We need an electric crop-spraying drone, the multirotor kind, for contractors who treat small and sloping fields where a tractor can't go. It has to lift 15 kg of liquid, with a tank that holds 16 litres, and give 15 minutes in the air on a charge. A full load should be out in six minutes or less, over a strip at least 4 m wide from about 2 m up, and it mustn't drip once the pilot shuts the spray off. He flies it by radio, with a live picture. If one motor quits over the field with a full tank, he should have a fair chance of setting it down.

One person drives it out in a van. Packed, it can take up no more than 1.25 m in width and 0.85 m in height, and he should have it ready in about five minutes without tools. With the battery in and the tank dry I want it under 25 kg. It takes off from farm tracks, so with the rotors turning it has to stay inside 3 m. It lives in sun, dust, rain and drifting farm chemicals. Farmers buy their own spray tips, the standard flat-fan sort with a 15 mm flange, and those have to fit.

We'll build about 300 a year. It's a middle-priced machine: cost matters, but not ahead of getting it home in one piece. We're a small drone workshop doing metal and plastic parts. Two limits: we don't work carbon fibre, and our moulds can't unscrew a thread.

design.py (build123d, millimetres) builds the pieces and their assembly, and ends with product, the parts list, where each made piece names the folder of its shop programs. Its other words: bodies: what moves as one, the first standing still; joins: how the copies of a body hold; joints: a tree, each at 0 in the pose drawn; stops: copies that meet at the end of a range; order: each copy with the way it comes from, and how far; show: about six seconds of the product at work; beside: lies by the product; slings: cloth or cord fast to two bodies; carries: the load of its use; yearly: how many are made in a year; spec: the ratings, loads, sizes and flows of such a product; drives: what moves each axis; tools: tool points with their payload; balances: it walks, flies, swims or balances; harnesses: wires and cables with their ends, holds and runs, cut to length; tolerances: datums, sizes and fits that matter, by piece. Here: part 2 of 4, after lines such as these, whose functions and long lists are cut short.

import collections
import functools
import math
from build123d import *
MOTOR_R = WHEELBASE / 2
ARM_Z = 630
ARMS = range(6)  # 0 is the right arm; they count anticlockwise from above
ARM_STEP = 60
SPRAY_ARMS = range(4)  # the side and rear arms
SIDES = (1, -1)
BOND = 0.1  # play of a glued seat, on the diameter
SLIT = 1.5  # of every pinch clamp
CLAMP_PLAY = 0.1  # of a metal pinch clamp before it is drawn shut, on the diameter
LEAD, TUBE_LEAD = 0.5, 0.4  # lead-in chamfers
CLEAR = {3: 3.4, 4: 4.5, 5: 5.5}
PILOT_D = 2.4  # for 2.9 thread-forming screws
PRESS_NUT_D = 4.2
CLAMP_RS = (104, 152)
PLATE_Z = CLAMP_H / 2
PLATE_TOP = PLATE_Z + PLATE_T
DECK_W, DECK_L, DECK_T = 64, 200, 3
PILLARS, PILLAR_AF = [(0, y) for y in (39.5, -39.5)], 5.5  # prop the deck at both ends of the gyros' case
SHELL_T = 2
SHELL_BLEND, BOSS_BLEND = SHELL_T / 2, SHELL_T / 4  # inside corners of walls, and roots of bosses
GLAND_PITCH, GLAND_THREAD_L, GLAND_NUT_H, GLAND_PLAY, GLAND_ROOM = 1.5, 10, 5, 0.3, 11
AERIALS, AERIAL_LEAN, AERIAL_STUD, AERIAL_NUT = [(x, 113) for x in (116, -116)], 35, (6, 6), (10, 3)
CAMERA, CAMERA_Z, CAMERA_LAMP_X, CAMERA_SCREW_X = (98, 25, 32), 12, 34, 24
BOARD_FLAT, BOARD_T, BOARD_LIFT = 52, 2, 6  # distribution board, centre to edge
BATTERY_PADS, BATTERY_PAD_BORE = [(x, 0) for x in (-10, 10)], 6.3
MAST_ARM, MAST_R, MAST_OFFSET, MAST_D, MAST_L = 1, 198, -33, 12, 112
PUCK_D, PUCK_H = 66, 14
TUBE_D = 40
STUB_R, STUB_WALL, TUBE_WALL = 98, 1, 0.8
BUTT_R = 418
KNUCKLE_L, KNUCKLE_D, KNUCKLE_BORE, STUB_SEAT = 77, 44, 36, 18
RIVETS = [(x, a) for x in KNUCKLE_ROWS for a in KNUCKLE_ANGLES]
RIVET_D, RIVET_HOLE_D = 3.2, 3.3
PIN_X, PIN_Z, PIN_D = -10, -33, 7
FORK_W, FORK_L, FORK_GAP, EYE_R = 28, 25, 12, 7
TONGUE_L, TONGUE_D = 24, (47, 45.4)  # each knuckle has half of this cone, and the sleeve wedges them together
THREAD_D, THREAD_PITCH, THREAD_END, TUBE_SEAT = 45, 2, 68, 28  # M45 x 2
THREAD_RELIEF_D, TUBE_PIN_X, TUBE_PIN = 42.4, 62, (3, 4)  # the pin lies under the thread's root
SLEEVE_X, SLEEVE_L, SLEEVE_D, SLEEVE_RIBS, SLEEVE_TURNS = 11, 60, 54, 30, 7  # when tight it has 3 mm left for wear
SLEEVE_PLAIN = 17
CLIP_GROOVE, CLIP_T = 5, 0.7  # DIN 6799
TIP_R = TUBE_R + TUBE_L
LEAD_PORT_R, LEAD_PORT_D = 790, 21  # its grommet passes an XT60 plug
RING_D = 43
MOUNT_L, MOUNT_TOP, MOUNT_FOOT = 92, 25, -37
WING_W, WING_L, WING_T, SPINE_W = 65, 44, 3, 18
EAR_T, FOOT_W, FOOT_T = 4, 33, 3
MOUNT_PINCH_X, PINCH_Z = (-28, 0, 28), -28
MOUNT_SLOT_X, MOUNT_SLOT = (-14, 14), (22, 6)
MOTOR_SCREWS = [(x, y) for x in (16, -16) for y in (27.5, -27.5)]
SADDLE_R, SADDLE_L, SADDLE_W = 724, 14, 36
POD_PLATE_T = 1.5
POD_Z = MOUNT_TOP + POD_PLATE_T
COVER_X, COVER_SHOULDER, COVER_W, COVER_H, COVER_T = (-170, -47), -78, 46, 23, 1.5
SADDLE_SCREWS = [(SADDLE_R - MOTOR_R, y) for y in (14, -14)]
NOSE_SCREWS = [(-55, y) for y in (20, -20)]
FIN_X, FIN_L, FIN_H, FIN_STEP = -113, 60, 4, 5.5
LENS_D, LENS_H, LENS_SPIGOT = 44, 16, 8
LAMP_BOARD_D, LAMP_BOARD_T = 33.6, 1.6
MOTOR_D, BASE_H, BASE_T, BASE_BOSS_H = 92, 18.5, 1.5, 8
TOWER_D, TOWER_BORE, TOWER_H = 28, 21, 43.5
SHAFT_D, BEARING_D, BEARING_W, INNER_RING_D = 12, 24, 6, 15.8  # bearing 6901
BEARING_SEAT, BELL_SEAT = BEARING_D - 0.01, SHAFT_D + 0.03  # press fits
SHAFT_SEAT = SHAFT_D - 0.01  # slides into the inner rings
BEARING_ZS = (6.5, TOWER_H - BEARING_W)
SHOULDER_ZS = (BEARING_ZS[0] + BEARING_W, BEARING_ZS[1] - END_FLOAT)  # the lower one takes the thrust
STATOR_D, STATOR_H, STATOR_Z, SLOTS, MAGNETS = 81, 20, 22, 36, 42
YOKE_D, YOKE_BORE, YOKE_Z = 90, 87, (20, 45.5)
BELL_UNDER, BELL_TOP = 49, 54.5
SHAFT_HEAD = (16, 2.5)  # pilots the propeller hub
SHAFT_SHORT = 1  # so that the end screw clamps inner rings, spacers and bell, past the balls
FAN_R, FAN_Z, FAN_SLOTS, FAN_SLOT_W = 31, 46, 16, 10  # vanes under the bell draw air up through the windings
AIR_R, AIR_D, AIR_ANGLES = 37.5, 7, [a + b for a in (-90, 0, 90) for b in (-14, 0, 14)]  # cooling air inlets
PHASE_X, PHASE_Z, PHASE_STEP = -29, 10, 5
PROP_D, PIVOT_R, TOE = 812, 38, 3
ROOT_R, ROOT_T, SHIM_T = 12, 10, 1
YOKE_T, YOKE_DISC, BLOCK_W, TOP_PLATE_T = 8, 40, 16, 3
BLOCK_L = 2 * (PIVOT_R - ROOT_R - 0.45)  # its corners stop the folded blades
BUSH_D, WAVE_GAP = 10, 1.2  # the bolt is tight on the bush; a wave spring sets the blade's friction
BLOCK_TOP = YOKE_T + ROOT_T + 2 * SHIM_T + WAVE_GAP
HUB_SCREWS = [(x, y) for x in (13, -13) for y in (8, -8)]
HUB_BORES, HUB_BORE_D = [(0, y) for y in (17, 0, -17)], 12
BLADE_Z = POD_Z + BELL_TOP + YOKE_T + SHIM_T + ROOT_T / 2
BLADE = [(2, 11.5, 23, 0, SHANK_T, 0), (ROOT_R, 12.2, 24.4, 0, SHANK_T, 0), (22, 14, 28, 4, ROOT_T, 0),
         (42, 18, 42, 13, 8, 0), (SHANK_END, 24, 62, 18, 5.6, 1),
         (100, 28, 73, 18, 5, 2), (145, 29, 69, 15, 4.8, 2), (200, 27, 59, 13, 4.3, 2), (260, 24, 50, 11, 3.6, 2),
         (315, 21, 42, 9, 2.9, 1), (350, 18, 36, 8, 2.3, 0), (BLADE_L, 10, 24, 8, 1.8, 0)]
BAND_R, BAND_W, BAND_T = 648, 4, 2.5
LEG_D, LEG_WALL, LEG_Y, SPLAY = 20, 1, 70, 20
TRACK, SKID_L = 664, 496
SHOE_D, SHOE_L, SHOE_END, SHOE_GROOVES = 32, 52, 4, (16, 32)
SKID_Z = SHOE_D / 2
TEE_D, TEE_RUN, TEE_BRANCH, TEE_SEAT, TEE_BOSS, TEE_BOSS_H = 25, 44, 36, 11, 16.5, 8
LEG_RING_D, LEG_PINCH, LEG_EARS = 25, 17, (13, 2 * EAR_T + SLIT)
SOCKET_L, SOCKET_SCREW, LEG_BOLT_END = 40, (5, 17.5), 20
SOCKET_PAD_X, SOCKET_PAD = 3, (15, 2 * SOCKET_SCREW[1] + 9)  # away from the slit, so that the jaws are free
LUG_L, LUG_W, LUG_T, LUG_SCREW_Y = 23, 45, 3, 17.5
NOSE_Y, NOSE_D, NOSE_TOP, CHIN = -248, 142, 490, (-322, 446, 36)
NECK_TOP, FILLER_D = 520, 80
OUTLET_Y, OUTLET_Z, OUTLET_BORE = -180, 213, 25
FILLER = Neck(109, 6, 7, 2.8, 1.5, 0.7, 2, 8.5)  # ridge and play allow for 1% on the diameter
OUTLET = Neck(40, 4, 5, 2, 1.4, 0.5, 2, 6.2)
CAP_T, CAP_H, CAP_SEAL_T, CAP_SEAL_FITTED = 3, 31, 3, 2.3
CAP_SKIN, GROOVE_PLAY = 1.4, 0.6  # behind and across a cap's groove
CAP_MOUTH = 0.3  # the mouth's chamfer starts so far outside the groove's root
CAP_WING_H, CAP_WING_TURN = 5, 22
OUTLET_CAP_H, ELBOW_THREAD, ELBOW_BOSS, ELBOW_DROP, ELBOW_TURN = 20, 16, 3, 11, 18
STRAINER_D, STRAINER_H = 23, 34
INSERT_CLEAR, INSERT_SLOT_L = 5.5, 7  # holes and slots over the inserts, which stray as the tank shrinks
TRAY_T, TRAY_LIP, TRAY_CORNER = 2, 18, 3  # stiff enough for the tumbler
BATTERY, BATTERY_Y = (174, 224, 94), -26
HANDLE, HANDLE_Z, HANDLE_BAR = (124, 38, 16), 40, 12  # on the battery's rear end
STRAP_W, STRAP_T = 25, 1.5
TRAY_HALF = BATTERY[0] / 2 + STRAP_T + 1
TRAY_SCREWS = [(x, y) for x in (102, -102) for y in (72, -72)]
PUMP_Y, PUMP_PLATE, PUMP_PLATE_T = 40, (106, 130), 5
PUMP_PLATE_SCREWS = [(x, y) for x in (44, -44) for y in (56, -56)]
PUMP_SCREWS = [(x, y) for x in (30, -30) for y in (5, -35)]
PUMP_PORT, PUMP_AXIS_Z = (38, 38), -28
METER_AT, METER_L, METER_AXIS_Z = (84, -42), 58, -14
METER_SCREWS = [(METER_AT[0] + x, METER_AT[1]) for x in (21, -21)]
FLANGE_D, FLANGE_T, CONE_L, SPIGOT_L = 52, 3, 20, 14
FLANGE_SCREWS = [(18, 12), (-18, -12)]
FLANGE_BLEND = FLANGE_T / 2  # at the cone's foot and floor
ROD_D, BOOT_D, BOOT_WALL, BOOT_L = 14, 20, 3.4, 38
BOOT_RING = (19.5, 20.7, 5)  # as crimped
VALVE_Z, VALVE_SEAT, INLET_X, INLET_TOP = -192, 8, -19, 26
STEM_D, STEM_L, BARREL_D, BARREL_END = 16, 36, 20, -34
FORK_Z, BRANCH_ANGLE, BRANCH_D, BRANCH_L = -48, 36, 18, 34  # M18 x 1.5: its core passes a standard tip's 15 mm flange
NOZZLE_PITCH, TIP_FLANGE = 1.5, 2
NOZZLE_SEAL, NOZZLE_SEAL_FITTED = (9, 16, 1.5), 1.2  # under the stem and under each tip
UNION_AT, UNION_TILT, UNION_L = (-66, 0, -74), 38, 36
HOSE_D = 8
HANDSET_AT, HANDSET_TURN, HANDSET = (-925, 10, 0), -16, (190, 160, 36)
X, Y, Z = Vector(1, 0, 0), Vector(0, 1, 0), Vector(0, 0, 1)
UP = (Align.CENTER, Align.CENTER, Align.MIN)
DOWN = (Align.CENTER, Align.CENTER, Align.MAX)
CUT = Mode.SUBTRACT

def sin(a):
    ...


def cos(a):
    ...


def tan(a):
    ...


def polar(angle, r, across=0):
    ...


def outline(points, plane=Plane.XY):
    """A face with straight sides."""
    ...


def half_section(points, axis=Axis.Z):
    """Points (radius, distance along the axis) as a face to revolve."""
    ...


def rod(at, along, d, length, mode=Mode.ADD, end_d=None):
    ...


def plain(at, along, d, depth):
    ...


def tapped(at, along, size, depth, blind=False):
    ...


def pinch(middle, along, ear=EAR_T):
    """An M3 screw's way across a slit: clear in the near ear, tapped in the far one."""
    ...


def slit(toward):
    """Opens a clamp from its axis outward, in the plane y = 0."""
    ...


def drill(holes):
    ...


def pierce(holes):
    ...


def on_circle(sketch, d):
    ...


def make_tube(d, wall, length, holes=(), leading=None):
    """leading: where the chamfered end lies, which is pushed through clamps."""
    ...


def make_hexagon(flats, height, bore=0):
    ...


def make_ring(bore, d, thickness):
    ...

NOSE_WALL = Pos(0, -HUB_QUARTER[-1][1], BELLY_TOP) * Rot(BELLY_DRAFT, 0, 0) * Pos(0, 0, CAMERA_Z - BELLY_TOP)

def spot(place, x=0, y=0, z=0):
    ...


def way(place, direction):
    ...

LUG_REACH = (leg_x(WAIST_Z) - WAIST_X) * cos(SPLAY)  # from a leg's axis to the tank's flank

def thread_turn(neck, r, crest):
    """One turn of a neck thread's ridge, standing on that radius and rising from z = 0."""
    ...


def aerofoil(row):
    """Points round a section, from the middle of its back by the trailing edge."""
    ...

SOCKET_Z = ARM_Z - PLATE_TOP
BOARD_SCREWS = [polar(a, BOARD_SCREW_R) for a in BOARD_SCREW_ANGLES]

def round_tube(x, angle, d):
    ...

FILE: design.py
def ribbed(d, depth, ribs, z, slim=0):
    """A grip's section: ribs with sloping flanks round a circle."""
    step, rib = 360 / ribs, ((slim, 1), (0.15 + slim, 0), (0.55 - slim, 0), (0.7 - slim, 1))
    return outline([polar(step * (k + turn), d / 2 - low * depth) for k in range(ribs) for turn, low in rib],
                   Plane.XY.offset(z))


SLEEVE_BORE = [(TONGUE_D[0] / 2 + LEAD, 0), (TONGUE_D[0] / 2 - 0.025, LEAD), (TONGUE_D[1] / 2, TONGUE_L - SLEEVE_X),
               (TONGUE_D[1] / 2, SLEEVE_PLAIN)]


def make_lock_sleeve(bored=True):
    r = SLEEVE_D / 2
    moulded = [(23, 0), (22.2, SLEEVE_PLAIN - 1), (21.1, SLEEVE_PLAIN - 1), (20.65, SLEEVE_L)]
    bore = [*SLEEVE_BORE, (THREAD_D / 2, SLEEVE_PLAIN), (THREAD_D / 2, SLEEVE_L)] if bored else moulded
    with BuildPart() as sleeve:
        revolve(half_section([(0, 0), (r + 0.3, 0), (r + 0.2, 4), (r - 1.6, 4), (r - 2.5, SLEEVE_L - 2),
                              (r - 3.2, SLEEVE_L), (0, SLEEVE_L)]))
        loft([ribbed(SLEEVE_D, 2.2, SLEEVE_RIBS, 4), ribbed(SLEEVE_D - 1.8, 2.2, SLEEVE_RIBS, SLEEVE_L - 12, 0.05)],
             ruled=True)
        revolve(half_section([(0, 0), *bore, (0, SLEEVE_L)]), mode=CUT)
    return sleeve.part


PIN_PLAY = 0.4  # the clip goes on beside the widest fork as extruded
PIN_SHANK, PIN_HEAD, PIN_GRIP, PIN_L = PIN_D - 0.04, (11, 3), FORK_W + PIN_PLAY, FORK_W + 3


def make_fold_pin():
    r, head, groove = PIN_SHANK / 2, PIN_HEAD[0] / 2, PIN_GRIP + CLIP_T + 0.05
    with BuildPart() as pin:
        revolve(half_section([(0, -PIN_HEAD[1]), (head, -PIN_HEAD[1]), (head, 0), (r, 0), (r, PIN_GRIP),
                              (CLIP_GROOVE / 2, PIN_GRIP), (CLIP_GROOVE / 2, groove), (r, groove), (r, PIN_L - LEAD),
                              (r - LEAD, PIN_L), (0, PIN_L)]))
    return pin.part


# ======== Pod
def pinch_ring(top_w, wings=False):
    """Section of a clamp round the arm tube: a flat top, and ears underneath."""
    with BuildSketch() as section:
        Circle(RING_D / 2)
        Rectangle(top_w, MOUNT_TOP, align=(Align.CENTER, Align.MIN))
        Rectangle(2 * EAR_T + SLIT, -MOUNT_FOOT if wings else 4.5 - PINCH_Z, align=(Align.CENTER, Align.MAX))
        fillet([v for v in on_circle(section, RING_D) if v.Y < -1], 2.5)
        if wings:
            Polygon((top_w / 2, 16), (top_w / 2 + 8, MOUNT_TOP - 1), (-top_w / 2 - 8, MOUNT_TOP - 1),
                    (-top_w / 2, 16), align=None)
            with Locations((0, MOUNT_TOP - WING_T / 2)):
                RectangleRounded(WING_W, WING_T, 0.5)
            with Locations((0, MOUNT_FOOT + FOOT_T / 2)):
                RectangleRounded(FOOT_W, FOOT_T, 0.5)
        Circle((TUBE_D + CLAMP_PLAY) / 2, mode=CUT)
    return section.sketch


MOUNT_HOLES = [*(h for x in MOUNT_PINCH_X for h in pinch((x, 0, PINCH_Z), Y)),
               *(tapped((x, y, MOUNT_FOOT), Z, 3, FOOT_T) for x, y in FLANGE_SCREWS),
               tapped((0, 0, MOUNT_TOP), -Z, 3, MOUNT_TOP - TUBE_D / 2 + 1)]
SADDLE_HOLES = [*pinch((0, 0, PINCH_Z), Y), *(tapped((0, y, MOUNT_TOP), -Z, 3, 6.5, True) for _, y in SADDLE_SCREWS)]


def mount_plan():
    """The mount from above: the wings stand out only under the motor's screws."""
    with BuildSketch() as plan:
        Rectangle(MOUNT_L + 20, RING_D + 1)
        RectangleRounded(WING_L, WING_W + 4, 4)
        fillet([v for v in plan.vertices() if abs(v.X) < WING_L and abs(v.Y) < RING_D / 2 + 1], 4.5)
    return plan.sketch


def make_motor_mount():
    with BuildPart() as mount:
        extrude(Plane.YZ * pinch_ring(SPINE_W, True), MOUNT_L / 2, both=True)
        extrude(mount_plan(), 50, both=True, mode=Mode.INTERSECT)
        with BuildSketch(Plane.XZ):
            with Locations([(x, 0) for x in MOUNT_SLOT_X]):
                SlotOverall(*MOUNT_SLOT, rotation=90)
        extrude(amount=RING_D, both=True, mode=CUT)
        slit(-Z)
        drill(MOUNT_HOLES + [plain((x, y, MOUNT_TOP), -Z, CLEAR[4], WING_T) for x, y in MOTOR_SCREWS])
    return mount.part


def make_saddle():
    with BuildPart() as saddle:
        extrude(Plane.YZ * pinch_ring(SADDLE_W), SADDLE_L / 2, both=True)
        slit(-Z)
        drill(SADDLE_HOLES)
    return saddle.part


POD_PLATE_HOLES = [plain((x, y, POD_PLATE_T), -Z, PRESS_NUT_D, POD_PLATE_T) for x, y in NOSE_SCREWS]


def pod_plate_blank():
    """The controller's floor; its outer end lies between mount and motor."""
    back, half, wide, end = SADDLE_R - MOTOR_R - SADDLE_L / 2, COVER_W / 2 + 2, WING_W / 2, WING_L / 2
    with BuildSketch() as blank:
        Polygon((back, -half), (-end - 12, -half), (-end, -wide), (end, -wide), (end, wide), (-end, wide),
                (-end - 12, half), (back, half), align=None)
        fillet(blank.vertices(), 4)
        with Locations(MOTOR_SCREWS):
            Circle(CLEAR[4] / 2, mode=CUT)
        with Locations(SADDLE_SCREWS):
            Circle(CLEAR[3] / 2, mode=CUT)
        with Locations((LEAD_PORT_R - MOTOR_R + 2, 0)):
            SlotOverall(30, 20, mode=CUT)
        Circle(3.5, mode=CUT)  # clears the head of the mount's key screw
    return blank.sketch


def make_pod_plate():
    with BuildPart() as plate:
        extrude(pod_plate_blank(), POD_PLATE_T)
        drill(POD_PLATE_HOLES)
    return plate.part


def make_lamp_lens():
    bore, seat = TUBE_D / 2 - TUBE_WALL - BOND / 2, LAMP_BOARD_D / 2 + 0.1
    with BuildPart() as lens:
        revolve(half_section([(0, 0), (LENS_D / 2, 0), (LENS_D / 2, 2), (LENS_D / 2 - 1.5, LENS_H), (0, LENS_H)]))
        fillet(lens.edges().group_by(Axis.Z)[-1], 7)
        rod((0, 0, 0), -Z, 2 * bore, LENS_SPIGOT, end_d=2 * bore - 0.2)
        with BuildSketch(Plane.XZ) as room:
            Polygon((0, -LENS_SPIGOT), (seat + 0.2, -LENS_SPIGOT), (seat, -1), (seat - 0.9, -1), (seat - 1.1, LENS_H - 3),
                    (0, LENS_H - 3), align=None)
            fillet(room.vertices().group_by(Axis.Y)[-1].sort_by(Axis.X)[-1], 2)
        revolve(mode=CUT)
        with BuildSketch(Plane.XY.offset(3)):  # flutes that scatter the light
            with PolarLocations(LENS_D / 2 + 1.5, 16):
                SlotOverall(11, 2.6)
        extrude(amount=LENS_H, taper=-2, mode=CUT)
    return lens.part


def make_lamp_board():
    with BuildPart() as board:
        Cylinder(LAMP_BOARD_D / 2, LAMP_BOARD_T, align=UP)
    return board.part


BOARD_CORNERS = [polar(ARM_STEP * k + ARM_STEP / 2, BOARD_FLAT / cos(ARM_STEP / 2)) for k in ARMS]


def make_distribution_board():
    with BuildPart() as board:
        extrude(outline(BOARD_CORNERS), BOARD_T, Z)
        pierce({3.2: BOARD_SCREWS + PILLARS, BATTERY_PAD_BORE: BATTERY_PADS})
    return board.part


# ======== Motor
BASE_HOLES = [*(tapped(p, Z, 4, BASE_BOSS_H) for p in MOTOR_SCREWS),
              *(plain(polar(a, AIR_R), Z, AIR_D, BASE_T) for a in AIR_ANGLES)]
LEAD_NOTCH = outline([(-8, 3.5), (8, 3.5), (9, BASE_H), (-9, BASE_H)], Plane.YZ.offset(8 - MOTOR_D / 2))  # phase leads


def make_motor_base(stock=0):
    """stock: what the casting has over the turned seats."""
    r, tower, seat, draft = MOTOR_D / 2, TOWER_D / 2 + stock, BEARING_SEAT / 2 - stock, stock * 0.8
    low, high = SHOULDER_ZS[0] - stock, SHOULDER_ZS[1] + stock
    with BuildPart() as base:
        revolve(half_section([
            (seat, 0), (r - 2.5, 0), (r - 0.5, 2), (r, BASE_H), (r - BASE_T, BASE_H), (r - BASE_T - 0.7, BASE_T + 1),
            (r - BASE_T - 1.7, BASE_T), (TOWER_D / 2 + 1.6, BASE_T), (TOWER_D / 2 + 1.1, STATOR_Z),
            (tower + draft, STATOR_Z), (tower, TOWER_H - LEAD), (tower - LEAD, TOWER_H), (seat + 0.3, TOWER_H),
            (seat, TOWER_H - 0.3), (seat - draft, high), (TOWER_BORE / 2 + 0.5, high), (TOWER_BORE / 2, low),
            (seat - draft, low)]))
        for x, y in MOTOR_SCREWS:  # a boss for each screw, and a rib to the tower that also seats the stator
            rod((x, y, BASE_T), Z, 10, BASE_BOSS_H - BASE_T, end_d=9.6)
            turn = math.degrees(math.atan2(y, x))
            loft([outline([polar(turn, a, b) for a, b in ((14, -half), (reach, -half), (reach, half), (14, half))],
                          Plane.XY.offset(z))
                  for z, reach, half in ((BASE_T, 28, 1.5), (STATOR_Z, 19, 1))], ruled=True)
        extrude(LEAD_NOTCH, 10, -X, mode=CUT)
        drill(BASE_HOLES * (not stock))
    return base.part


BELL_SPIGOT = YOKE_BORE - 0.04
BELL_MOUTH = YOKE_Z[1] - 3
BELL_OUTSIDE = [(BELL_SPIGOT / 2 - LEAD, BELL_MOUTH), (BELL_SPIGOT / 2, BELL_MOUTH + LEAD), (BELL_SPIGOT / 2, YOKE_Z[1]),
                (MOTOR_D / 2, YOKE_Z[1]), (MOTOR_D / 2, BELL_TOP - 4.5), (MOTOR_D / 2 - 1, BELL_TOP - 3.8),
                (YOKE_DISC / 2 + 1, BELL_TOP)]
BELL_INSIDE = [(YOKE_BORE / 2 - 1.8, BELL_MOUTH), (YOKE_BORE / 2 - 1.8, FAN_Z), (FAN_R, FAN_Z), (FAN_R, BELL_UNDER),
               (SHAFT_D / 2, BELL_UNDER)]
BELL_HOLES = [tapped((x, y, BELL_TOP), -Z, 3, BELL_TOP - BELL_UNDER) for x, y in HUB_SCREWS]


def make_rotor_bell():
    with BuildPart() as bell:
        revolve(half_section([*BELL_OUTSIDE, (SHAFT_D / 2, BELL_TOP), *reversed(BELL_INSIDE)]))
        with BuildSketch(Plane.XY.offset(BELL_MOUTH)):  # the air leaves between the vanes, under the closed crown
            with PolarLocations(FAN_R - 2, FAN_SLOTS):
                Rectangle(MOTOR_D / 2, FAN_SLOT_W, align=(Align.MIN, Align.CENTER))
        extrude(amount=BELL_UNDER - BELL_MOUTH, mode=CUT)
        drill(BELL_HOLES)
    return bell.part


SHAFT_Z = BEARING_ZS[0] + SHAFT_SHORT
SHAFT_L, JOURNAL_L = BELL_TOP - SHAFT_Z, BELL_UNDER - SHAFT_Z
SHAFT_TAP, SHAFT_PILOT, SHAFT_BORE = 11, SHAFT_HEAD[0] - 0.06, (8, 30)


def make_motor_shaft():
    r, head = SHAFT_SEAT / 2, SHAFT_PILOT / 2
    with BuildPart() as shaft:
        revolve(half_section([(0, 0), (r - LEAD, 0), (r, LEAD), (r, JOURNAL_L), (BELL_SEAT / 2, JOURNAL_L),
                              (BELL_SEAT / 2, SHAFT_L), (head, SHAFT_L), (head, SHAFT_L + SHAFT_HEAD[1]),
                              (0, SHAFT_L + SHAFT_HEAD[1])]))
        drill([tapped((0, 0, 0), Z, 5, SHAFT_TAP, True), plain((0, 0, SHAFT_L + SHAFT_HEAD[1]), -Z, *SHAFT_BORE)])
    return shaft.part


SPACER = (SHAFT_D + 0.1, INNER_RING_D - 0.3, BELL_UNDER - TOWER_H)
DISTANCE_TUBE = (*SPACER[:2], BEARING_ZS[1] - BEARING_ZS[0] - BEARING_W)  # spans the tower's shoulders and the end float


def make_bearing_spacer():
    return make_ring(*SPACER)


def make_distance_tube():
    return make_ring(*DISTANCE_TUBE)


# ======== Propeller hub
PIVOTS = [(0, s * PIVOT_R) for s in SIDES]


def dog_bone(disc=0):
    """Two round ends on a waisted bar, with a disc in the middle if given."""
    with BuildSketch() as plan:
        Rectangle(BLOCK_W, 2 * PIVOT_R)
        with Locations(PIVOTS):
            Circle(ROOT_R)
        if disc:
            Circle(disc / 2)
        fillet([v for v in plan.vertices() if abs(abs(v.X) - BLOCK_W / 2) < 0.01], 5.5 if disc else 20)
    return plan.sketch


def make_propeller_hub():
    with BuildPart() as hub:
        extrude(dog_bone(YOKE_DISC), YOKE_T)
        Box(BLOCK_W, BLOCK_L, BLOCK_TOP, align=UP)
        pierce({CLEAR[3]: HUB_SCREWS, HUB_BORE_D: HUB_BORES})
        drill([plain((0, 0, 0), Z, SHAFT_HEAD[0], SHAFT_HEAD[1] + 0.5), *(tapped(p, Z, 5, YOKE_T) for p in PIVOTS)])
    return hub.part


BUSH = (5.1, BUSH_D - 0.25, BLOCK_TOP - YOKE_T)


def make_pivot_bush():
    return make_ring(*BUSH)


def make_top_plate():
    with BuildPart() as plate:
        extrude(dog_bone(), TOP_PLATE_T)
        pierce({5.3: PIVOTS, 5: [(0, s * 11) for s in SIDES]})
    return plate.part


# ======== Landing gear
LEG_L = round((SOCKET_Z - SKID_Z) / cos(SPLAY) - TEE_SEAT - LEG_D / 2 * tan(SPLAY) - 0.5)
BRACE_L = 2 * (LEG_Y - TEE_SEAT)
LEG_HOLES = [plain((LEG_L - LEG_BOLT_END, -LEG_D / 2, 0), Y, 4.1, LEG_D)]
LEG_BOLT_Z = TEE_SEAT + LEG_L - LEG_BOLT_END - (SOCKET_Z - SKID_Z) / cos(SPLAY)  # in the socket


def make_leg():
    return make_tube(LEG_D, LEG_WALL, LEG_L, LEG_HOLES, leading=LEG_L)


def make_brace():
    return make_tube(LEG_D, LEG_WALL, BRACE_L)


def make_skid():
    return make_tube(LEG_D, LEG_WALL, SKID_L)


def leg_clamp_section(ears, pad_x, pad):
    """Section of a clamp round a leg: a pad for its screws, and ears toward +x or -x."""
    with BuildSketch() as section:
        Circle(LEG_RING_D / 2)
        with Locations((ears * (LEG_PINCH - 2), 0)):
            RectangleRounded(*LEG_EARS, 1)
        with Locations((pad_x, 0)):
            RectangleRounded(*pad, 1)
        with Locations((pad_x / 2, 0)):
            Rectangle(abs(pad_x), 12)
        fillet([v for v in on_circle(section, LEG_RING_D) if abs(v.Y) > 1], 0.8)
        Circle((LEG_D + CLAMP_PLAY) / 2, mode=CUT)
    return section.sketch


SOCKET_FACE = Rot(0, SPLAY, 0)
SOCKET_PINCH = (-LEG_PINCH, 0, 8 - SOCKET_L)
SOCKET_HALF = SOCKET_PAD[1] / 2
SOCKET_HOLES = [*pinch(SOCKET_PINCH, Y), plain((0, -SOCKET_HALF, LEG_BOLT_Z), Y, CLEAR[4], SOCKET_HALF),
                tapped((0, SOCKET_HALF, LEG_BOLT_Z), -Y, 4, SOCKET_HALF - LEG_D / 2 + 1),
                *(tapped(spot(SOCKET_FACE, SOCKET_SCREW[0], s * SOCKET_SCREW[1]), way(SOCKET_FACE, -Z), 5, 10.5, True)
                  for s in SIDES)]
SOCKET_SECTION = (-1, SOCKET_PAD_X, SOCKET_PAD)
LUG_SECTION = (1, LUG_T / 2 - LUG_REACH, (LUG_T, LUG_W))
LUG_HOLES = [*pinch((LEG_PINCH, 0, 0), Y),
             *(plain((-LUG_REACH, s * LUG_SCREW_Y, 0), X, INSERT_CLEAR, LUG_T) for s in SIDES)]


def make_leg_socket():
    with BuildPart() as socket:
        extrude(Plane.XY.offset(-SOCKET_L) * leg_clamp_section(*SOCKET_SECTION), SOCKET_L + 20)
        split(bisect_by=Plane(SOCKET_FACE), keep=Keep.BOTTOM)
        slit(-X)
        drill(SOCKET_HOLES)
    return socket.part


def make_tank_lug():
    with BuildPart() as lug:
        extrude(leg_clamp_section(*LUG_SECTION), LUG_L / 2, both=True)
        slit(X)
        drill(LUG_HOLES)
    return lug.part


TEE_SCREWS = [(s * TEE_BOSS, TEE_BOSS) for s in SIDES]


def make_tee():
    """Two screws across the slit draw it shut on both tubes."""
    with BuildPart() as tee:
        rod((-TEE_RUN / 2, 0, 0), X, TEE_D + 0.4, TEE_RUN)
        rod((0, 0, 0), Y, TEE_D, TEE_BRANCH)
        with BuildSketch() as web:
            Polygon((-21, 8), (21, 8), (21, 19), (10, 32), (-10, 32), (-21, 19), align=None)
        extrude(web.sketch, 3, both=True, taper=2)
        for p in TEE_SCREWS:
            for along in (Z, -Z):
                rod(p, along, 7.6, TEE_BOSS_H, end_d=7.2)
            drill([plain(p, Z, 3.2, TEE_BOSS_H), plain(p, -Z, PILOT_D, TEE_BOSS_H)])
        rod((-TEE_RUN / 2, 0, 0), X, LEG_D, TEE_RUN, CUT)
        rod((0, 2, 0), Y, LEG_D, TEE_BRANCH, CUT)
        Box(TEE_RUN, TEE_BRANCH, SLIT, align=(Align.CENTER, Align.MIN, Align.CENTER), mode=CUT)
    return tee.part


def make_skid_shoe():
    r, bore = SHOE_D / 2, LEG_D / 2 - 0.15
    with BuildPart() as shoe:
        revolve(half_section([(bore + 1, 0), (r, 0), (r, SHOE_L), (0, SHOE_L), (0, SHOE_L - SHOE_END),
                              (bore, SHOE_L - SHOE_END), (bore, 2)]))
        fillet(shoe.edges().filter_by(GeomType.CIRCLE).sort_by(Axis.Z)[-1], 4)
        with Locations([(0, 0, z) for z in SHOE_GROOVES]):
            Torus(r + 1.4, 2, mode=CUT)
    return shoe.part


# ======== Tank fittings
CAP_Z = NECK_TOP + CAP_SEAL_FITTED + CAP_T - CAP_H
OUTLET_CAP_Z = OUTLET_Z - CAP_SEAL_FITTED - CAP_T + OUTLET_CAP_H
VENT_D, TETHER_W, TETHER_T, TETHER_REACH = 8, 14, 2, 86
SWIVEL_D, SWIVEL_H, TETHER_PLAY = 11, TETHER_T + 0.5, 1
TETHER_LOW, TETHER_TOP = NOSE_TOP - CAP_Z, CAP_H + CAP_WING_H + 1  # undersides of its ring and its eye
VENT_L = TETHER_TOP + SWIVEL_H - CAP_H + CAP_T
LOOP_D = TETHER_TOP + TETHER_T - TETHER_LOW
LOOP_CENTRE = (LOOP_D / 2 - TETHER_REACH, TETHER_LOW + LOOP_D / 2)


def thread_bore(d, pitch, depth, threaded, z=0):
    """Cuts a thread's bore upward from z; before threading it is the tapered hole that the mould's core leaves."""
    rod((0, 0, z), Z, d if threaded else d - pitch, depth, CUT, None if threaded else d - pitch - depth / 40)


def groove_end(neck, height):
    """A cap's groove goes one turn past the start of the neck's ridge, and its flank draws up under the ridge."""
    return height - CAP_T - CAP_SEAL_FITTED - neck.lead_in + neck.pitch + 0.6 * GROOVE_PLAY


def cap_radius(neck):
    return neck.d / 2 + neck.play + neck.ridge + CAP_SKIN


def cap_shell(neck, height, ribs, threaded):
    """A screw cap, mouth down. Its groove runs out in the mouth's chamfer, so the thread starts blunt."""
    bore, r, end, lead = neck.d / 2 + neck.play, cap_radius(neck), groove_end(neck, height), neck.ridge + CAP_MOUTH
    with BuildPart() as cap:
        Cone(r + 0.5, r, height, align=UP)
        fillet(cap.edges().group_by(Axis.Z)[-1], 2)
        for k in range(ribs):
            rod(polar(360 * (k + 0.5) / ribs, r), Z, 5, height - 3, end_d=4)
        thread_bore(2 * bore, 0, height - CAP_T, threaded)
        rod((0, 0, 0), Z, 2 * (bore + lead), 2 * lead, CUT, end_d=2 * (bore - lead))
        for k in range(math.ceil(end / neck.pitch + 0.4) if threaded else 0):
            add(Pos(0, 0, end - (k + 1) * neck.pitch) * thread_turn(neck, bore, neck.crest + GROOVE_PLAY), mode=CUT)
    return cap.part

def make_filler_cap(threaded=True):
    with BuildPart() as cap:
        with BuildSketch():  # wings
            with PolarLocations(50, 4, CAP_WING_TURN):
                SlotOverall(28, 3.6)
        extrude(amount=CAP_H + CAP_WING_H, taper=1)
        rod((0, 0, 0), Z, 2 * cap_radius(FILLER) - 2, CAP_H - 1, CUT)
        add(cap_shell(FILLER, CAP_H, 0, threaded))
        for r in (29, 52):  # raised rings
            revolve(half_section([(r - 1.4, CAP_H), (r + 1.4, CAP_H), (r + 0.6, CAP_H + 1), (r - 0.6, CAP_H + 1)]))
        rod((0, 0, CAP_H), Z, SWIVEL_D + 4, TETHER_TOP - CAP_H, end_d=SWIVEL_D + 3.6)  # lifts the tether over the wings
        rod((0, 0, TETHER_TOP), Z, SWIVEL_D, SWIVEL_H)
        rod((0, 0, TETHER_TOP + SWIVEL_H), -Z, VENT_D, VENT_L, CUT, end_d=VENT_D + 0.25)
    return cap.part


def tether_loop(d, reach):
    """The loop from the side; its open end lies that far past the cap's axis."""
    with BuildSketch(Plane.YZ) as side:
        with Locations(LOOP_CENTRE):
            Circle(d / 2)
            Rectangle(reach - LOOP_CENTRE[0], d, align=(Align.MIN, Align.CENTER))
    return side.sketch


def make_cap_tether():
    """Its eye swivels on the cap, its ring is captive under the neck's thread, and its loop lets the cap come off."""
    with BuildPart() as tether:
        extrude(tether_loop(LOOP_D, 0), TETHER_W / 2, both=True)
        extrude(tether_loop(LOOP_D - 2 * TETHER_T, 0), TETHER_W / 2, both=True, mode=CUT)
        rod((0, 0, TETHER_TOP), Z, TETHER_W + 12, TETHER_T)
        rod((0, 0, TETHER_LOW), Z, FILLER.d + 14, TETHER_T)
        drill([plain((0, 0, TETHER_TOP), Z, SWIVEL_D + TETHER_PLAY, TETHER_T),
               plain((0, 0, TETHER_LOW), Z, FILLER.d + 2 * TETHER_PLAY, TETHER_T)])
    return tether.part


def make_outlet_cap(threaded=True):
    with BuildPart() as cap:
        add(cap_shell(OUTLET, OUTLET_CAP_H, 10, threaded))
        rod((0, 0, OUTLET_CAP_H), Z, ELBOW_THREAD + 6, ELBOW_BOSS, end_d=ELBOW_THREAD + 5.6)
        thread_bore(ELBOW_THREAD, NOZZLE_PITCH, ELBOW_BOSS + CAP_T, threaded, OUTLET_CAP_H - CAP_T)
    return cap.part


def make_filler_seal():
    return make_ring(FILLER_D + 4, FILLER.d + 2 * FILLER.play + 0.2, CAP_SEAL_T)


def make_outlet_seal():
    return make_ring(STRAINER_D - 0.2, OUTLET.d, CAP_SEAL_T)


TRAY_TAB = STRAP_W + 20
TRAY_BEND = math.pi / 2 * TRAY_T * 1.38  # length of a bend in the flat


def shrinkage_slots(points):
    """They point at the pattern's middle, so a plate stays centred however far the tank has shrunk."""
    with BuildSketch() as slots:
        with Locations([Location((x, y), math.degrees(math.atan2(y, x))) for x, y in points]):
            SlotOverall(INSERT_SLOT_L, INSERT_CLEAR)
    return slots.sketch


def tray_floor():
    """The tray's slotted floor, cut back where its four lips are bent up."""
    with BuildSketch() as floor:
        RectangleRounded(2 * (TRAY_HALF - TRAY_T), BATTERY[1] + 1 - 2 * TRAY_T, 12)
        with Locations([(0, y) for _, y in TRAY_SCREWS[:2]]):
            SlotCenterToCenter(2 * TRAY_SCREWS[0][0], 20)
        add(shrinkage_slots(TRAY_SCREWS), mode=CUT)
        with GridLocations(80, 21, 2, 9):
            SlotOverall(64, 12, mode=CUT)
    return floor.sketch


TRAY_LIPS = [(a, (TRAY_HALF if a % 180 == 0 else (BATTERY[1] + 1) / 2) - TRAY_T) for a in (0, 90, 180, 270)]
STRAP_SLOT, STRAP_SLOT_Z = (STRAP_W + 5, 4), 11


def make_battery_tray():
    with BuildPart() as tray:
        extrude(tray_floor(), TRAY_T)
        for angle, start in TRAY_LIPS:
            with BuildSketch(Plane(polar(angle, start), x_dir=polar(angle, 1), z_dir=polar(angle - 90, 1))):
                with BuildLine():
                    CenterArc((0, 2 * TRAY_T), TRAY_T, -90, 90)
                    CenterArc((0, 2 * TRAY_T), 2 * TRAY_T, -90, 90)
                    Polyline((TRAY_T, 2 * TRAY_T), (TRAY_T, TRAY_LIP), (2 * TRAY_T, TRAY_LIP), (2 * TRAY_T, 2 * TRAY_T))
                    Line((0, 0), (0, TRAY_T))
                make_face()
            extrude(amount=TRAY_TAB / 2, both=True)
        fillet(tray.edges().group_by(Axis.Z)[-1].group_by(SortBy.LENGTH)[0], TRAY_CORNER)
        with BuildSketch(Plane.YZ), Locations((0, STRAP_SLOT_Z)):
            SlotOverall(*STRAP_SLOT)
        extrude(amount=TRAY_HALF + 5, both=True, mode=CUT)
    return tray.part


PUMP_PLATE_HOLES = [tapped(p, Z, size, PUMP_PLATE_T) for size, points in ((4, PUMP_SCREWS), (3, METER_SCREWS))
                    for p in points]


def pump_plate_blank():
    with BuildSketch() as blank:
        Rectangle(*PUMP_PLATE)
        with Locations((METER_AT[0] - 4, METER_AT[1])):
            Rectangle(64, 22)
        fillet(blank.vertices(), 5)
        RectangleRounded(42, 100, 10, mode=CUT)
        add(shrinkage_slots(PUMP_PLATE_SCREWS), mode=CUT)
    return blank.sketch


def make_pump_plate():
    with BuildPart() as plate:
        extrude(pump_plate_blank(), PUMP_PLATE_T)
        drill(PUMP_PLATE_HOLES)
    return plate.part


# ======== Drop nozzle
BOOT_Z = MOUNT_FOOT - FLANGE_T - CONE_L
ROD_L = BOOT_Z - BOOT_L + SPIGOT_L - VALVE_Z - VALVE_SEAT


def make_nozzle_flange():
    neck = FLANGE_T + CONE_L
    foot, floor, root = (17, FLANGE_T), (8, neck - 2.5), (ROD_D / 2 + 0.2, neck)
    with BuildPart() as flange:
        with BuildSketch(Plane.XZ) as section:
            Polygon((15, 0), (FLANGE_D / 2, 0), (FLANGE_D / 2 - 0.2, FLANGE_T), foot, (BOOT_D / 2, neck), root,
                    (ROD_D / 2, neck + SPIGOT_L - 1), (ROD_D / 2 - 1, neck + SPIGOT_L), (4.2, neck + SPIGOT_L),
                    (4.5, floor[1]), floor, align=None)
            for corner, radius in ((foot, FLANGE_BLEND), (floor, FLANGE_BLEND), (root, BOSS_BLEND)):
                fillet(section.vertices().sort_by_distance(corner)[0], radius)
        revolve()
        pierce({CLEAR[3]: FLANGE_SCREWS})
    return flange.part


def make_nozzle_boot():
    """Silicone: it lets the rod give way when struck."""
    return make_tube(BOOT_D, BOOT_WALL, BOOT_L)


def make_nozzle_rod():
    return make_tube(ROD_D, TUBE_WALL, ROD_L)


def make_valve_body():
    """The liquid enters the ring chamber, lifts the drip valve's diaphragm off the seat and leaves by the stem."""
    with BuildPart() as body:
        rod((0, 0, -12), Z, ROD_D + 4, INLET_TOP + 12)
        rod((0, 0, 0), -Z, STEM_D, STEM_L)
        rod((-10, 0, 0), -X, BARREL_D, -10 - BARREL_END)
        rod((0, 0, 0), -X, 12, 12)
        rod((INLET_X, 0, 0), Z, 6, INLET_TOP)  # nipple for 8 x 5 hose
        rod((INLET_X, 0, INLET_TOP - 5), Z, 7.2, 4, end_d=6)  # its barb
        rod((INLET_X, 0, 0), Z, 10, 14)
        rod((BARREL_END, 0, 0), X, BARREL_D - 6, -13 - BARREL_END, CUT)
        rod((BARREL_END + 0.3, 0, 0), X, 7, -12 - BARREL_END)  # seat
        drill([plain((0, 0, INLET_TOP), -Z, ROD_D + BOND, INLET_TOP - VALVE_SEAT), plain((0, 0, VALVE_SEAT), -Z, 10, 3.5),
               plain((INLET_X, 0, INLET_TOP), -Z, 3.6, INLET_TOP - 5), plain((BARREL_END, 0, 0), X, 3.6, -BARREL_END),
               plain((0, 0, -STEM_L), Z, 10, STEM_L + 2.2)])
    return body.part


NOZZLE_CAP_THREAD = 13


def make_nozzle_cap(threaded=True):
    floor = NOZZLE_CAP_THREAD + TIP_FLANGE
    with BuildPart() as cap:
        Cone(12, 11.4, floor + 3, align=UP)
        fillet(cap.edges().group_by(Axis.Z)[-1], 2.5)
        with BuildSketch():  # wings
            SlotOverall(34, 3.4)
        extrude(amount=floor - 1, taper=2)
        thread_bore(BRANCH_D, NOZZLE_PITCH, floor, threaded)
        Hole(6.1)
    return cap.part


# ======== Bought parts
HEADS = {"ISO4762": {3: (5.5, 3, 2.5), 4: (7, 4, 3), 5: (8.5, 5, 4)},
         "ISO7380": {3: (5.7, 1.65, 2), 4: (7.6, 2.2, 2.5), 5: (9.5, 2.75, 3)},
         "TAPPING": {2.9: (5.5, 2.4, 2)}}  # across, high, key


@functools.cache
def make_screw(name):
    standard, size = name.split()
    d, length = map(float, size.lstrip("M").split("x"))
    across, high, key = HEADS[standard][d]
    r, point = across / 2, (0.4 * d, 0.8 * d) if standard == "TAPPING" else (0.12 * d, 0.12 * d)
    crown = {"ISO4762": [(1, 0.9), (0.9, 1)], "ISO7380": [(1, 0.15), (0.9, 0.4), (0.7, 0.75), (0.45, 1)],
             "TAPPING": [(1, 0.58), (0.65, 1)]}[standard]
    with BuildPart() as screw:
        revolve(half_section([(0, -length), (d / 2 - point[0], -length), (d / 2, point[1] - length), (d / 2, 0), (r, 0),
                              *((r * a, high * b) for a, b in crown), (0, high)]))
        with BuildSketch(Plane.XY.offset(high)):
            RegularPolygon(key / 2, 6, major_radius=False)
        extrude(amount=-0.55 * high, mode=CUT)
    return screw.part


def make_turned(*points):
    with BuildPart() as part:
        revolve(half_section(points))
    return part.part


def make_vent_plug():
    """Its barb catches under the cap's crown, and its head keeps the tether on."""
    r, grip = VENT_D / 2, VENT_L
    return make_turned((1, -grip - 3), (r - 1, -grip - 3), (r + 0.7, -grip), (r + 0.2, -grip), (r + 0.2, 0), (9, 0),
                       (8, 2.5), (1, 2.5))


def make_rivet():
    """A blind rivet as set: a domed head, and a bulb inside the tube."""
    r, grip = RIVET_D / 2, (KNUCKLE_D - TUBE_D) / 2 + STUB_WALL
    return make_turned((0, -grip - 3), (r, -grip - 3), (r + 0.7, -grip - 1), (r + 0.7, -grip - 0.14), (r, -grip - 0.07),
                       (r, 0), (2 * r, 0), (1.8 * r, 0.6), (r, 1.2), (r / 2, 1.3), (r / 2, 0.8), (0, 0.8))


def make_tube_pin():
    d, length = TUBE_PIN
    with BuildPart() as pin:
        add(make_turned((0.9, 0), (d / 2 + 0.02, 0), (d / 2 + 0.02, LEAD - length), (d / 2 - 0.3, -length), (0.9, -length)))
        Box(d, 0.3, length, align=(Align.MIN, Align.CENTER, Align.MAX), mode=CUT)
    return pin.part


def make_gland(gland):
    with BuildPart() as body:
        rod((0, 0, -GLAND_THREAD_L), Z, gland.thread, GLAND_THREAD_L + gland.height)
        fillet(body.edges().group_by(Axis.Z)[-1], 2)
        add(make_hexagon(gland.flats, 4))
        add(Pos(0, 0, 8) * make_hexagon(gland.flats, gland.height - 12))
        Hole(gland.cable / 2)
    return body.part


def make_gland_nut(gland):
    return make_hexagon(gland.flats + 3, GLAND_NUT_H, gland.thread)


def make_aerial():
    """A whip on a threaded foot; it leans toward +x."""
    knee = (0, 0, 10)
    with BuildPart() as aerial:
        rod((0, 0, 0), -Z, *AERIAL_STUD)
        rod((0, 0, 0), Z, 12, 14)
        fillet(aerial.edges().group_by(Axis.Z)[-1], 2)
        rod(knee, (sin(AERIAL_LEAN), 0, cos(AERIAL_LEAN)), 8, 70, end_d=6)
    return aerial.part


def make_drip_valve():
    r = BARREL_D / 2
    return make_turned((r, -6), (12.5, -6), (12.5, 2), (8, 4), (7, 12), (0, 12), (0, 1.2), (5, 1.2), (7, 0), (r, 0))


def make_spray_tip():
    return make_turned((3, 0), (7.5, 0), (7.5, TIP_FLANGE), (6, TIP_FLANGE), (6, 8), (4, 11), (0.6, 11), (0.6, 9), (3, 6))


def make_press_nut():
    return make_turned((1.5, -0.9), (PRESS_NUT_D / 2, -0.9), (PRESS_NUT_D / 2, 0), (3.15, 0), (3.15, 1.5), (1.5, 1.5))


def make_grommet(hole, wall, bore):
    r, lip = hole / 2, hole / 2 + 1.5
    return make_turned((bore / 2, 1.5), (lip - 0.7, 1.5), (lip, 0), (r, 0), (r, -wall), (r + 0.6, -wall),
                       (r - 0.5, -wall - 1.5), (bore / 2, -wall - 1.5))


def make_pin_clip():
    with BuildPart() as clip:
        add(make_ring(CLIP_GROOVE, 11, CLIP_T))
        extrude(outline([(0, -2.05), (2, -2.05), (6, -2.6), (6, 2.6), (2, 2.05), (0, 2.05)]), CLIP_T, Z, mode=CUT)
    return clip.part


def make_stator():
    """Laminated stack with wound teeth, on a hub with six round holes; its three leads leave a block underneath."""
    with BuildPart() as stator:
        with BuildSketch(Plane.XY.offset(STATOR_Z)):
            Circle(STATOR_D / 2)
            Circle(STATOR_D / 2 - 1.2, mode=CUT)
            Circle(30)
            with PolarLocations(22.5, 6):
                Circle(4, mode=CUT)
            Circle(TOWER_D / 2 + 0.02, mode=CUT)
        extrude(amount=STATOR_H)
        with BuildSketch(Plane.XY.offset(STATOR_Z - 3)):
            with PolarLocations(34.6, SLOTS):
                Rectangle(10, 4.4)
        extrude(amount=STATOR_H + 6)
        with Locations((PHASE_X + 2, 0, PHASE_Z - 3)):
            Box(4, 3 * PHASE_STEP + 1, STATOR_Z - PHASE_Z + 3, align=UP)
    return stator.part


def make_magnet_ring():
    with BuildPart() as ring:
        with BuildSketch(Plane.XY.offset(YOKE_Z[0])):
            Circle(YOKE_D / 2)
            Circle(YOKE_BORE / 2, mode=CUT)
        extrude(amount=YOKE_Z[1] - YOKE_Z[0])
        with BuildSketch(Plane.XY.offset(STATOR_Z)):
            with PolarLocations(STATOR_D / 2 + 1.9, MAGNETS):
                Rectangle(2.8, 5.2)
        extrude(amount=STATOR_H)
    return ring.part


CONTROLLER_X, CONTROLLER_L, CONTROLLER_Z = -122, 84, 11


def make_controller():
    """Board on four feet, with its transistors under the cover's fins, and two capacitors."""
    with BuildPart() as controller:
        with Locations((CONTROLLER_X, 0, CONTROLLER_Z)):
            Box(CONTROLLER_L, 34, 1.6, align=UP)
            with GridLocations(CONTROLLER_L - 8, 29, 2, 2):
                Cylinder(2, CONTROLLER_Z, align=DOWN)
        with Locations((FIN_X, 0, CONTROLLER_Z)):
            with GridLocations(16, 15, 3, 2):
                Box(11, 10, 6, align=UP)
        with Locations((FIN_X, 0, COVER_H - COVER_T)):
            Box(52, 30, COVER_H - COVER_T - CONTROLLER_Z - 6, align=DOWN)
        for s in SIDES:
            rod((CONTROLLER_X - CONTROLLER_L / 2, s * 7, CONTROLLER_Z - 4.6), X, 10, 22)
    return controller.part


def left_turn(a, b, c):
    return (b[0] - a[0]) * (c[1] - a[1]) - (b[1] - a[1]) * (c[0] - a[0]) >= 0.01


def hull(points):
    """The corners of the smallest convex outline round the points."""
    points, sides = sorted(points), []
    for run in (points, points[::-1]):
        side = []
        for p in run:
            while len(side) > 1 and not left_turn(side[-2], side[-1], p):
                side.pop()
            side.append(p)
        sides += side[:-1]
    return sides


def make_band(points, width, thick, plane):
    """A band drawn tight round the points."""
    with BuildPart() as band:
        inside = outline(hull(points), plane)
        extrude(outline(hull([(x + thick * cos(a), y + thick * sin(a)) for x, y in hull(points)
                              for a in range(0, 360, 30)]), plane), width / 2, both=True)
        extrude(inside, width / 2, both=True, mode=CUT)
    return band.part


def folded_blade(side):
    return Pos(0, side * PIVOT_R, BLADE_Z) * Rot(0, 0, 180 + side * TOE)


def make_blade_band():
    row = min(BLADE, key=lambda row: abs(row[0] - (MOTOR_R - BAND_R)))
    blades = [tuple(spot(folded_blade(s), *p))[1:] for s in SIDES for p in aerofoil(row)]
    with BuildPart() as band:
        add(make_band(blades + [polar(a, TUBE_D / 2 + 1) for a in range(0, 360, 10)], BAND_W, BAND_T, Plane.YZ))
        rod((-BAND_W / 2, 0, 0), X, TUBE_D + 4 * BAND_T, BAND_W)
        rod((-BAND_W / 2, 0, 0), X, TUBE_D, BAND_W, CUT)
    return band.part


def make_pad_box(size):
    """A cased module on its adhesive pad."""
    with BuildPart() as case:
        with BuildSketch():
            RectangleRounded(size[0], size[1], 4)
        extrude(amount=size[2])
        chamfer(case.edges().group_by(Axis.Z)[-1], 1.5)
    return case.part


def make_camera():
    """Its back lies on y = 0; it looks toward -y."""
    wide, deep, high = CAMERA
    with BuildPart() as camera:
        with BuildSketch(Plane.XZ):
            RectangleRounded(wide, high, 12)
        extrude(amount=deep)
        fillet(camera.edges().group_by(Axis.Y)[0], 4)
        extrude(outline([(-20, 8), (20, 8), (22, 15), (17, high / 2 + 3), (-17, high / 2 + 3), (-22, 15)], Plane.XZ),
                deep + 1, -Y)
        rod((0, -deep, 0), -Y, 18, 3, end_d=15)
        rod((0, -deep - 3, 0), Y, 10, 1.5, CUT, end_d=6)
        for s in SIDES:
            drill([plain((s * CAMERA_LAMP_X, -deep, 0), Y, 16, 3), plain((s * CAMERA_SCREW_X, 0, 0), -Y, 3, 8)])
    return camera.part


def make_camera_light():
    return make_turned((0, -3), (8, -3), (8, 0.5), (6, 1.8), (3, 2.5), (0, 2.6))


def make_antenna():
    with BuildPart() as puck:
        revolve(half_section([(0, 0), (MAST_D / 2 + BOND / 2, 0), (MAST_D / 2 + BOND / 2, -6), (9, -6), (10, 2),
                              (PUCK_D / 2 - 3, 4), (PUCK_D / 2, 7), (PUCK_D / 2, PUCK_H - 2), (0, PUCK_H)]))
        fillet(puck.edges().filter_by(GeomType.CIRCLE).sort_by(Axis.Z)[-1], 3)
    return puck.part


BATTERY_SOCKET = (0, BATTERY[1] / 2, 72)


def make_battery():
    with BuildPart() as pack:
        Box(*BATTERY, align=UP)
        fillet(pack.edges(), 6)
        with BuildSketch(Plane.XZ.offset(BATTERY[1] / 2)):  # ribbed end plate
            with Locations((0, BATTERY[2] / 2 + 6)), GridLocations(22, 22, 7, 3):
                Rectangle(19, 19)
        extrude(amount=-2, mode=CUT)
        with BuildSketch(Plane.XZ.offset(BATTERY[1] / 2 + 2)):  # corner guards
            with Locations((0, BATTERY[2] / 2)), GridLocations(BATTERY[0] - 11, 0, 2, 1):
                RectangleRounded(10, BATTERY[2] - 4, 3)
        extrude(amount=-8)
        wide, out, high = HANDLE
        with BuildSketch(Plane.XY.offset(HANDLE_Z)), Locations((0, BATTERY[1] / 2)):
            RectangleRounded(wide, 2 * out, HANDLE_BAR + 6)
            RectangleRounded(wide - 2 * HANDLE_BAR, 2 * (out - HANDLE_BAR), 6, mode=CUT)
        extrude(amount=high / 2, both=True)
    return pack.part


def make_battery_strap():
    """Over the battery and out through the slots of the tray."""
    half, top, low = BATTERY[0] / 2, BATTERY[2] + TRAY_T, STRAP_SLOT_Z + STRAP_SLOT[1] / 2
    out = TRAY_HALF + TRAY_T
    right = [(half - 3.5, top), (half, top - 3.5), (half, low - STRAP_T), (out + STRAP_T, low - STRAP_T),
             (out + STRAP_T, 60), (out, 60), (out, low), (half + STRAP_T, low), (half + STRAP_T, top - 2.9),
             (half - 2.9, top + STRAP_T)]
    with BuildPart() as strap:
        extrude(outline(right + [(-x, z) for x, z in reversed(right)], Plane.XZ), STRAP_W / 2, both=True)
    return strap.part


def make_pump():
    """Its foot lies on z = 0 and it hangs below; the head with its two ports is toward +y."""
    with BuildPart() as pump:
        with BuildSketch(), Locations((0, -15)):
            RectangleRounded(72, 52, 5)
        extrude(amount=-3)
        with Locations((0, -15, 0)):
            Box(26, 44, 12, align=DOWN)
        rod((0, -61, PUMP_AXIS_Z), Y, 44, 80)
        with BuildSketch(Plane.XZ.offset(-16)), Locations((0, PUMP_AXIS_Z)):
            RectangleRounded(50, 48, 10)
        extrude(amount=-46)
        rod((-PUMP_PORT[0], PUMP_PORT[1], PUMP_AXIS_Z), X, 16, 2 * PUMP_PORT[0])
        drill([plain((s * PUMP_PORT[0], PUMP_PORT[1], PUMP_AXIS_Z), -s * X, d, 12) for s, d in ((1, 5), (-1, 7.5))])
        drill([plain((0, -61, PUMP_AXIS_Z), Y, 37, 36), plain((0, -25, PUMP_AXIS_Z), Y, 6.05, 30),
               *(plain(p, -Z, CLEAR[4], 3) for p in PUMP_SCREWS)])
    return pump.part


def make_pump_rotor():
    with BuildPart() as rotor:
        rod((0, -60, PUMP_AXIS_Z), Y, 36, 35)
        rod((0, -25, PUMP_AXIS_Z), Y, 6, 29)
    return rotor.part


def make_fitting(ports, d=15, bore=5):
    """A push-fit fitting: a barrel and collet along each (start, end)."""
    with BuildPart() as fitting:
        for a, b in ports:
            run = Vector(b) - Vector(a)
            rod(a, run, d - 3 - 0.2 * ports.index((a, b)), run.length)
            rod(b, -run, d - 1, 1.5)
            rod(Vector(b) - run.normalized() * 3, -run, d, 10)
        for a, b in ports:
            run = Vector(b) - Vector(a)
            rod(a, run, bore - 0.1 * ports.index((a, b)), run.length, CUT)
    return fitting.part


TEE_PORT, SPLITTER_PORT, SPLITTER_HALF, ELBOW_PORT = 21, 22, 8, 30


def make_hose_union():
    return make_fitting([((0, 0, 0), (s * UNION_L / 2, 0, 0)) for s in SIDES], 14)


def make_hose_tee():
    with BuildPart() as tee:
        add(make_fitting([((0, 0, 0), (s * TEE_PORT, 0, 0)) for s in SIDES]))
        rod((0, 3, 0), Y, HOSE_D, 21)
        rod((0, 0, 0), Y, 4.6, 24, CUT)
    return tee.part


def make_hose_splitter():
    with BuildPart() as splitter:
        add(make_fitting([((0, 0, -4), (0, 0, -SPLITTER_PORT)),
                          *(((s * SPLITTER_HALF, 0, 4), (s * SPLITTER_HALF, 0, SPLITTER_PORT)) for s in SIDES)]))
        with BuildSketch():
            SlotCenterToCenter(2 * SPLITTER_HALF, 13)
        extrude(amount=4, both=True)
        Box(2 * SPLITTER_HALF + 6, 6, 4, mode=CUT)
        drill([plain((0, 0, 0), -Z, 4.5, 5), *(plain((s * SPLITTER_HALF, 0, 0), Z, 4.5, 5) for s in SIDES)])
    return splitter.part


SPLITTER_OFFSET = (LEG_D + 15) / 2


def make_splitter_tie():
    circles = [polar(a, LEG_D / 2 + 0.04) for a in range(0, 360, 10)]
    circles += [(7.53 * cos(a), 7.53 * sin(a) - SPLITTER_OFFSET) for a in range(0, 360, 10)]
    return make_band(circles, 4, 1.2, Plane.XY)


def make_outlet_elbow():
    with BuildPart() as elbow:
        add(make_fitting([((0, 0, -ELBOW_DROP), (ELBOW_PORT, 0, -ELBOW_DROP))], 20, 8))
        rod((0, 0, 0), -Z, 19, ELBOW_DROP + 9)
        with BuildSketch():
            RegularPolygon(12, 6)
        extrude(amount=-3)
        rod((0, 0, 0), Z, ELBOW_THREAD, 8)
        drill([plain((0, 0, 8), -Z, 10, ELBOW_DROP + 13), plain((0, 0, -ELBOW_DROP), X, 8, 12)])
    return elbow.part


def make_flow_meter():
    with BuildPart() as meter:
        with BuildSketch():
            SlotCenterToCenter(42, 10)
        extrude(amount=-3)
        rod((0, 0, 0), -Z, 32, 25)
        rod((0, -METER_L / 2, METER_AXIS_Z), Y, 14, METER_L)
        drill([plain((0, -METER_L / 2, METER_AXIS_Z), Y, 5, METER_L),
               plain((0, -METER_L / 2, METER_AXIS_Z), Y, HOSE_D, 12)])
        pierce({CLEAR[3]: [(x - METER_AT[0], 0) for x, _ in METER_SCREWS]})
    return meter.part


BRANCHES = [Rot(180 + s * BRANCH_ANGLE, 0, 0) for s in SIDES]
FORK_SEAT, FORK_THREAD = -STEM_L - FORK_Z - NOZZLE_SEAL_FITTED, 15


def make_nozzle_fork():
    top = FORK_SEAT + FORK_THREAD
    with BuildPart() as fork:
        revolve(half_section([(0, -7), (6, -7), (9, -3), (9, FORK_SEAT - 4), (12, FORK_SEAT - 1), (12, top - 1),
                              (11, top), (0, top)]))
        for b in BRANCHES:
            rod(spot(b, z=2), way(b, Z), BRANCH_D - 5, BRANCH_L - 2)
            rod(spot(b, z=BRANCH_L), way(b, -Z), BRANCH_D, 16)
        drill([plain((0, 0, FORK_SEAT), Z, STEM_D, FORK_THREAD), plain((0, 0, -4), Z, 10, FORK_SEAT + 4)])
        drill([plain(spot(b, z=1), way(b, Z), 8, BRANCH_L) for b in BRANCHES])
    return fork.part


def make_strainer():
    """A slotted thimble that stands in the outlet's seal and reaches into the tank."""
    r, h = STRAINER_D / 2, STRAINER_H
    with BuildPart() as strainer:
        revolve(half_section([(r - 0.6, 0), (r, 0), (r, h), (0, h), (0, h - 0.6), (r - 0.6, h - 0.6)]))
        with Locations((0, 0, 19)), PolarLocations(r, 16):
            Box(4, 1.5, 22, mode=CUT)
    return strainer.part


def make_handset():
    wide, deep, high = HANDSET
    with BuildPart() as handset:
        with BuildSketch():
            RectangleRounded(wide, deep, 14)
        extrude(amount=high)
        fillet(handset.edges().filter_by(Plane.XY), 6)
        with Locations((0, -27, high)):
            Box(wide - 26, 86, 2, mode=CUT)
        for s in SIDES:
            rod((s * 55, 47, high), Z, 44, 3, end_d=38)
            rod((s * 55, 47, high), Z, 8, 26)
            rod((s * 18, 28, high), Z, 10, 2)
        rod((0, 28, high), Z, 10, 2)
        rod((0, 55, high), Z, 6, 10)  # stop switch, between the walls of its guard
        with Locations([(s * 10, 55, high) for s in SIDES]):
            Box(2, 22, 13, align=UP)
        rod((-50, deep / 2 - 8, high - 10), (-0.52, 0.2, 0.83), 12, 165)
        rod((50, deep / 2 - 8, high - 10), (0.2, 0.75, 0.6), 12, 110)
    return handset.part


def make_handset_screen():
    with BuildPart() as screen:
        with Locations((0, -27, HANDSET[2])):
            Box(HANDSET[0] - 26, 86, 1, align=DOWN)
    return screen.part


# ======== Places
def pattern(places, points, z=0, turn=Pos()):
    return [p * Pos(x, y, z) * turn for p in places for x, y in points]


HUB = Pos(0, 0, ARM_Z)
FLIP, ALONG_X, ALONG_Y, FROM_FRONT = Rot(180, 0, 0), Rot(0, 90, 0), Rot(-90, 0, 0), Rot(90, 0, 0)
UPRIGHT, HANGING = Rot(0, -90, 0), Rot(0, 90, 0)
PINCH_HEAD = Pos(0, -EAR_T - SLIT / 2, 0) * FROM_FRONT
ARM = [HUB * Rot(0, 0, ARM_STEP * k) for k in ARMS]
BUTT = [a * Pos(BUTT_R, 0, 0) for a in ARM]
POD = [a * Pos(MOTOR_R, 0, 0) for a in ARM]
MOTOR = [p * Pos(0, 0, POD_Z) for p in POD]
PROP = [m * Pos(0, 0, BELL_TOP) for m in MOTOR]
LAMP = [a * Pos(TIP_R, 0, 0) * ALONG_X for a in ARM]
CLAMPS = [a * Pos(r, 0, 0) for a in ARM for r in CLAMP_RS]
RIVET_HEADS = [b * round_tube(x, a, KNUCKLE_D) for b in BUTT for x, a in RIVETS]
LEAD_PORTS = [a * Pos(LEAD_PORT_R, 0, TUBE_D / 2) for a in ARM]
MOUNT_HEADS = [p * Pos(x, 0, PINCH_Z) * PINCH_HEAD for p in POD for x in MOUNT_PINCH_X]
BEARINGS = [m * Pos(0, 0, z) for m in MOTOR for z in BEARING_ZS]
SHIMS = [p * Pos(x, y, z) for p in PROP for z in (YOKE_T, YOKE_T + SHIM_T + ROOT_T) for x, y in PIVOTS]
BOLT_SEATS = pattern(PROP, PIVOTS, BLOCK_TOP + TOP_PLATE_T)
SPRAY_POD = [POD[k] for k in SPRAY_ARMS]
FLANGE_DOWN = Pos(0, 0, MOUNT_FOOT) * Location((0, 0, 0), (*FLANGE_SCREWS[0], 0), 180)
VALVE = [p * Pos(0, 0, VALVE_Z) for p in SPRAY_POD]
TIPS = [v * Pos(0, 0, FORK_Z) * b * Pos(0, 0, BRANCH_L + NOZZLE_SEAL_FITTED) for v in VALVE for b in BRANCHES]
SEAL_SEATS = [p for k in SPRAY_ARMS for p in (VALVE[k] * Pos(0, 0, -STEM_L), *TIPS[2 * k:2 * k + 2])]
BOOT_RINGS = [p * Pos(0, 0, BOOT_Z - z - BOOT_RING[2] / 2) for p in SPRAY_POD for z in (6, BOOT_L - 6)]
UNION = [p * Pos(UNION_AT) * Rot(0, UNION_TILT, 0) for p in SPRAY_POD]
CAMERA_LIGHTS = [HUB * NOSE_WALL * Pos(s * CAMERA_LAMP_X, -CAMERA[1], 0) * FROM_FRONT for s in SIDES]
CAMERA_HEADS = [HUB * NOSE_WALL * Pos(s * CAMERA_SCREW_X, SHELL_T, 0) * ALONG_Y for s in SIDES]
DECK = HUB * Pos(0, 0, PLATE_TOP + DECK_T)
BOARD = HUB * Pos(0, 0, BOARD_LIFT - PLATE_Z)
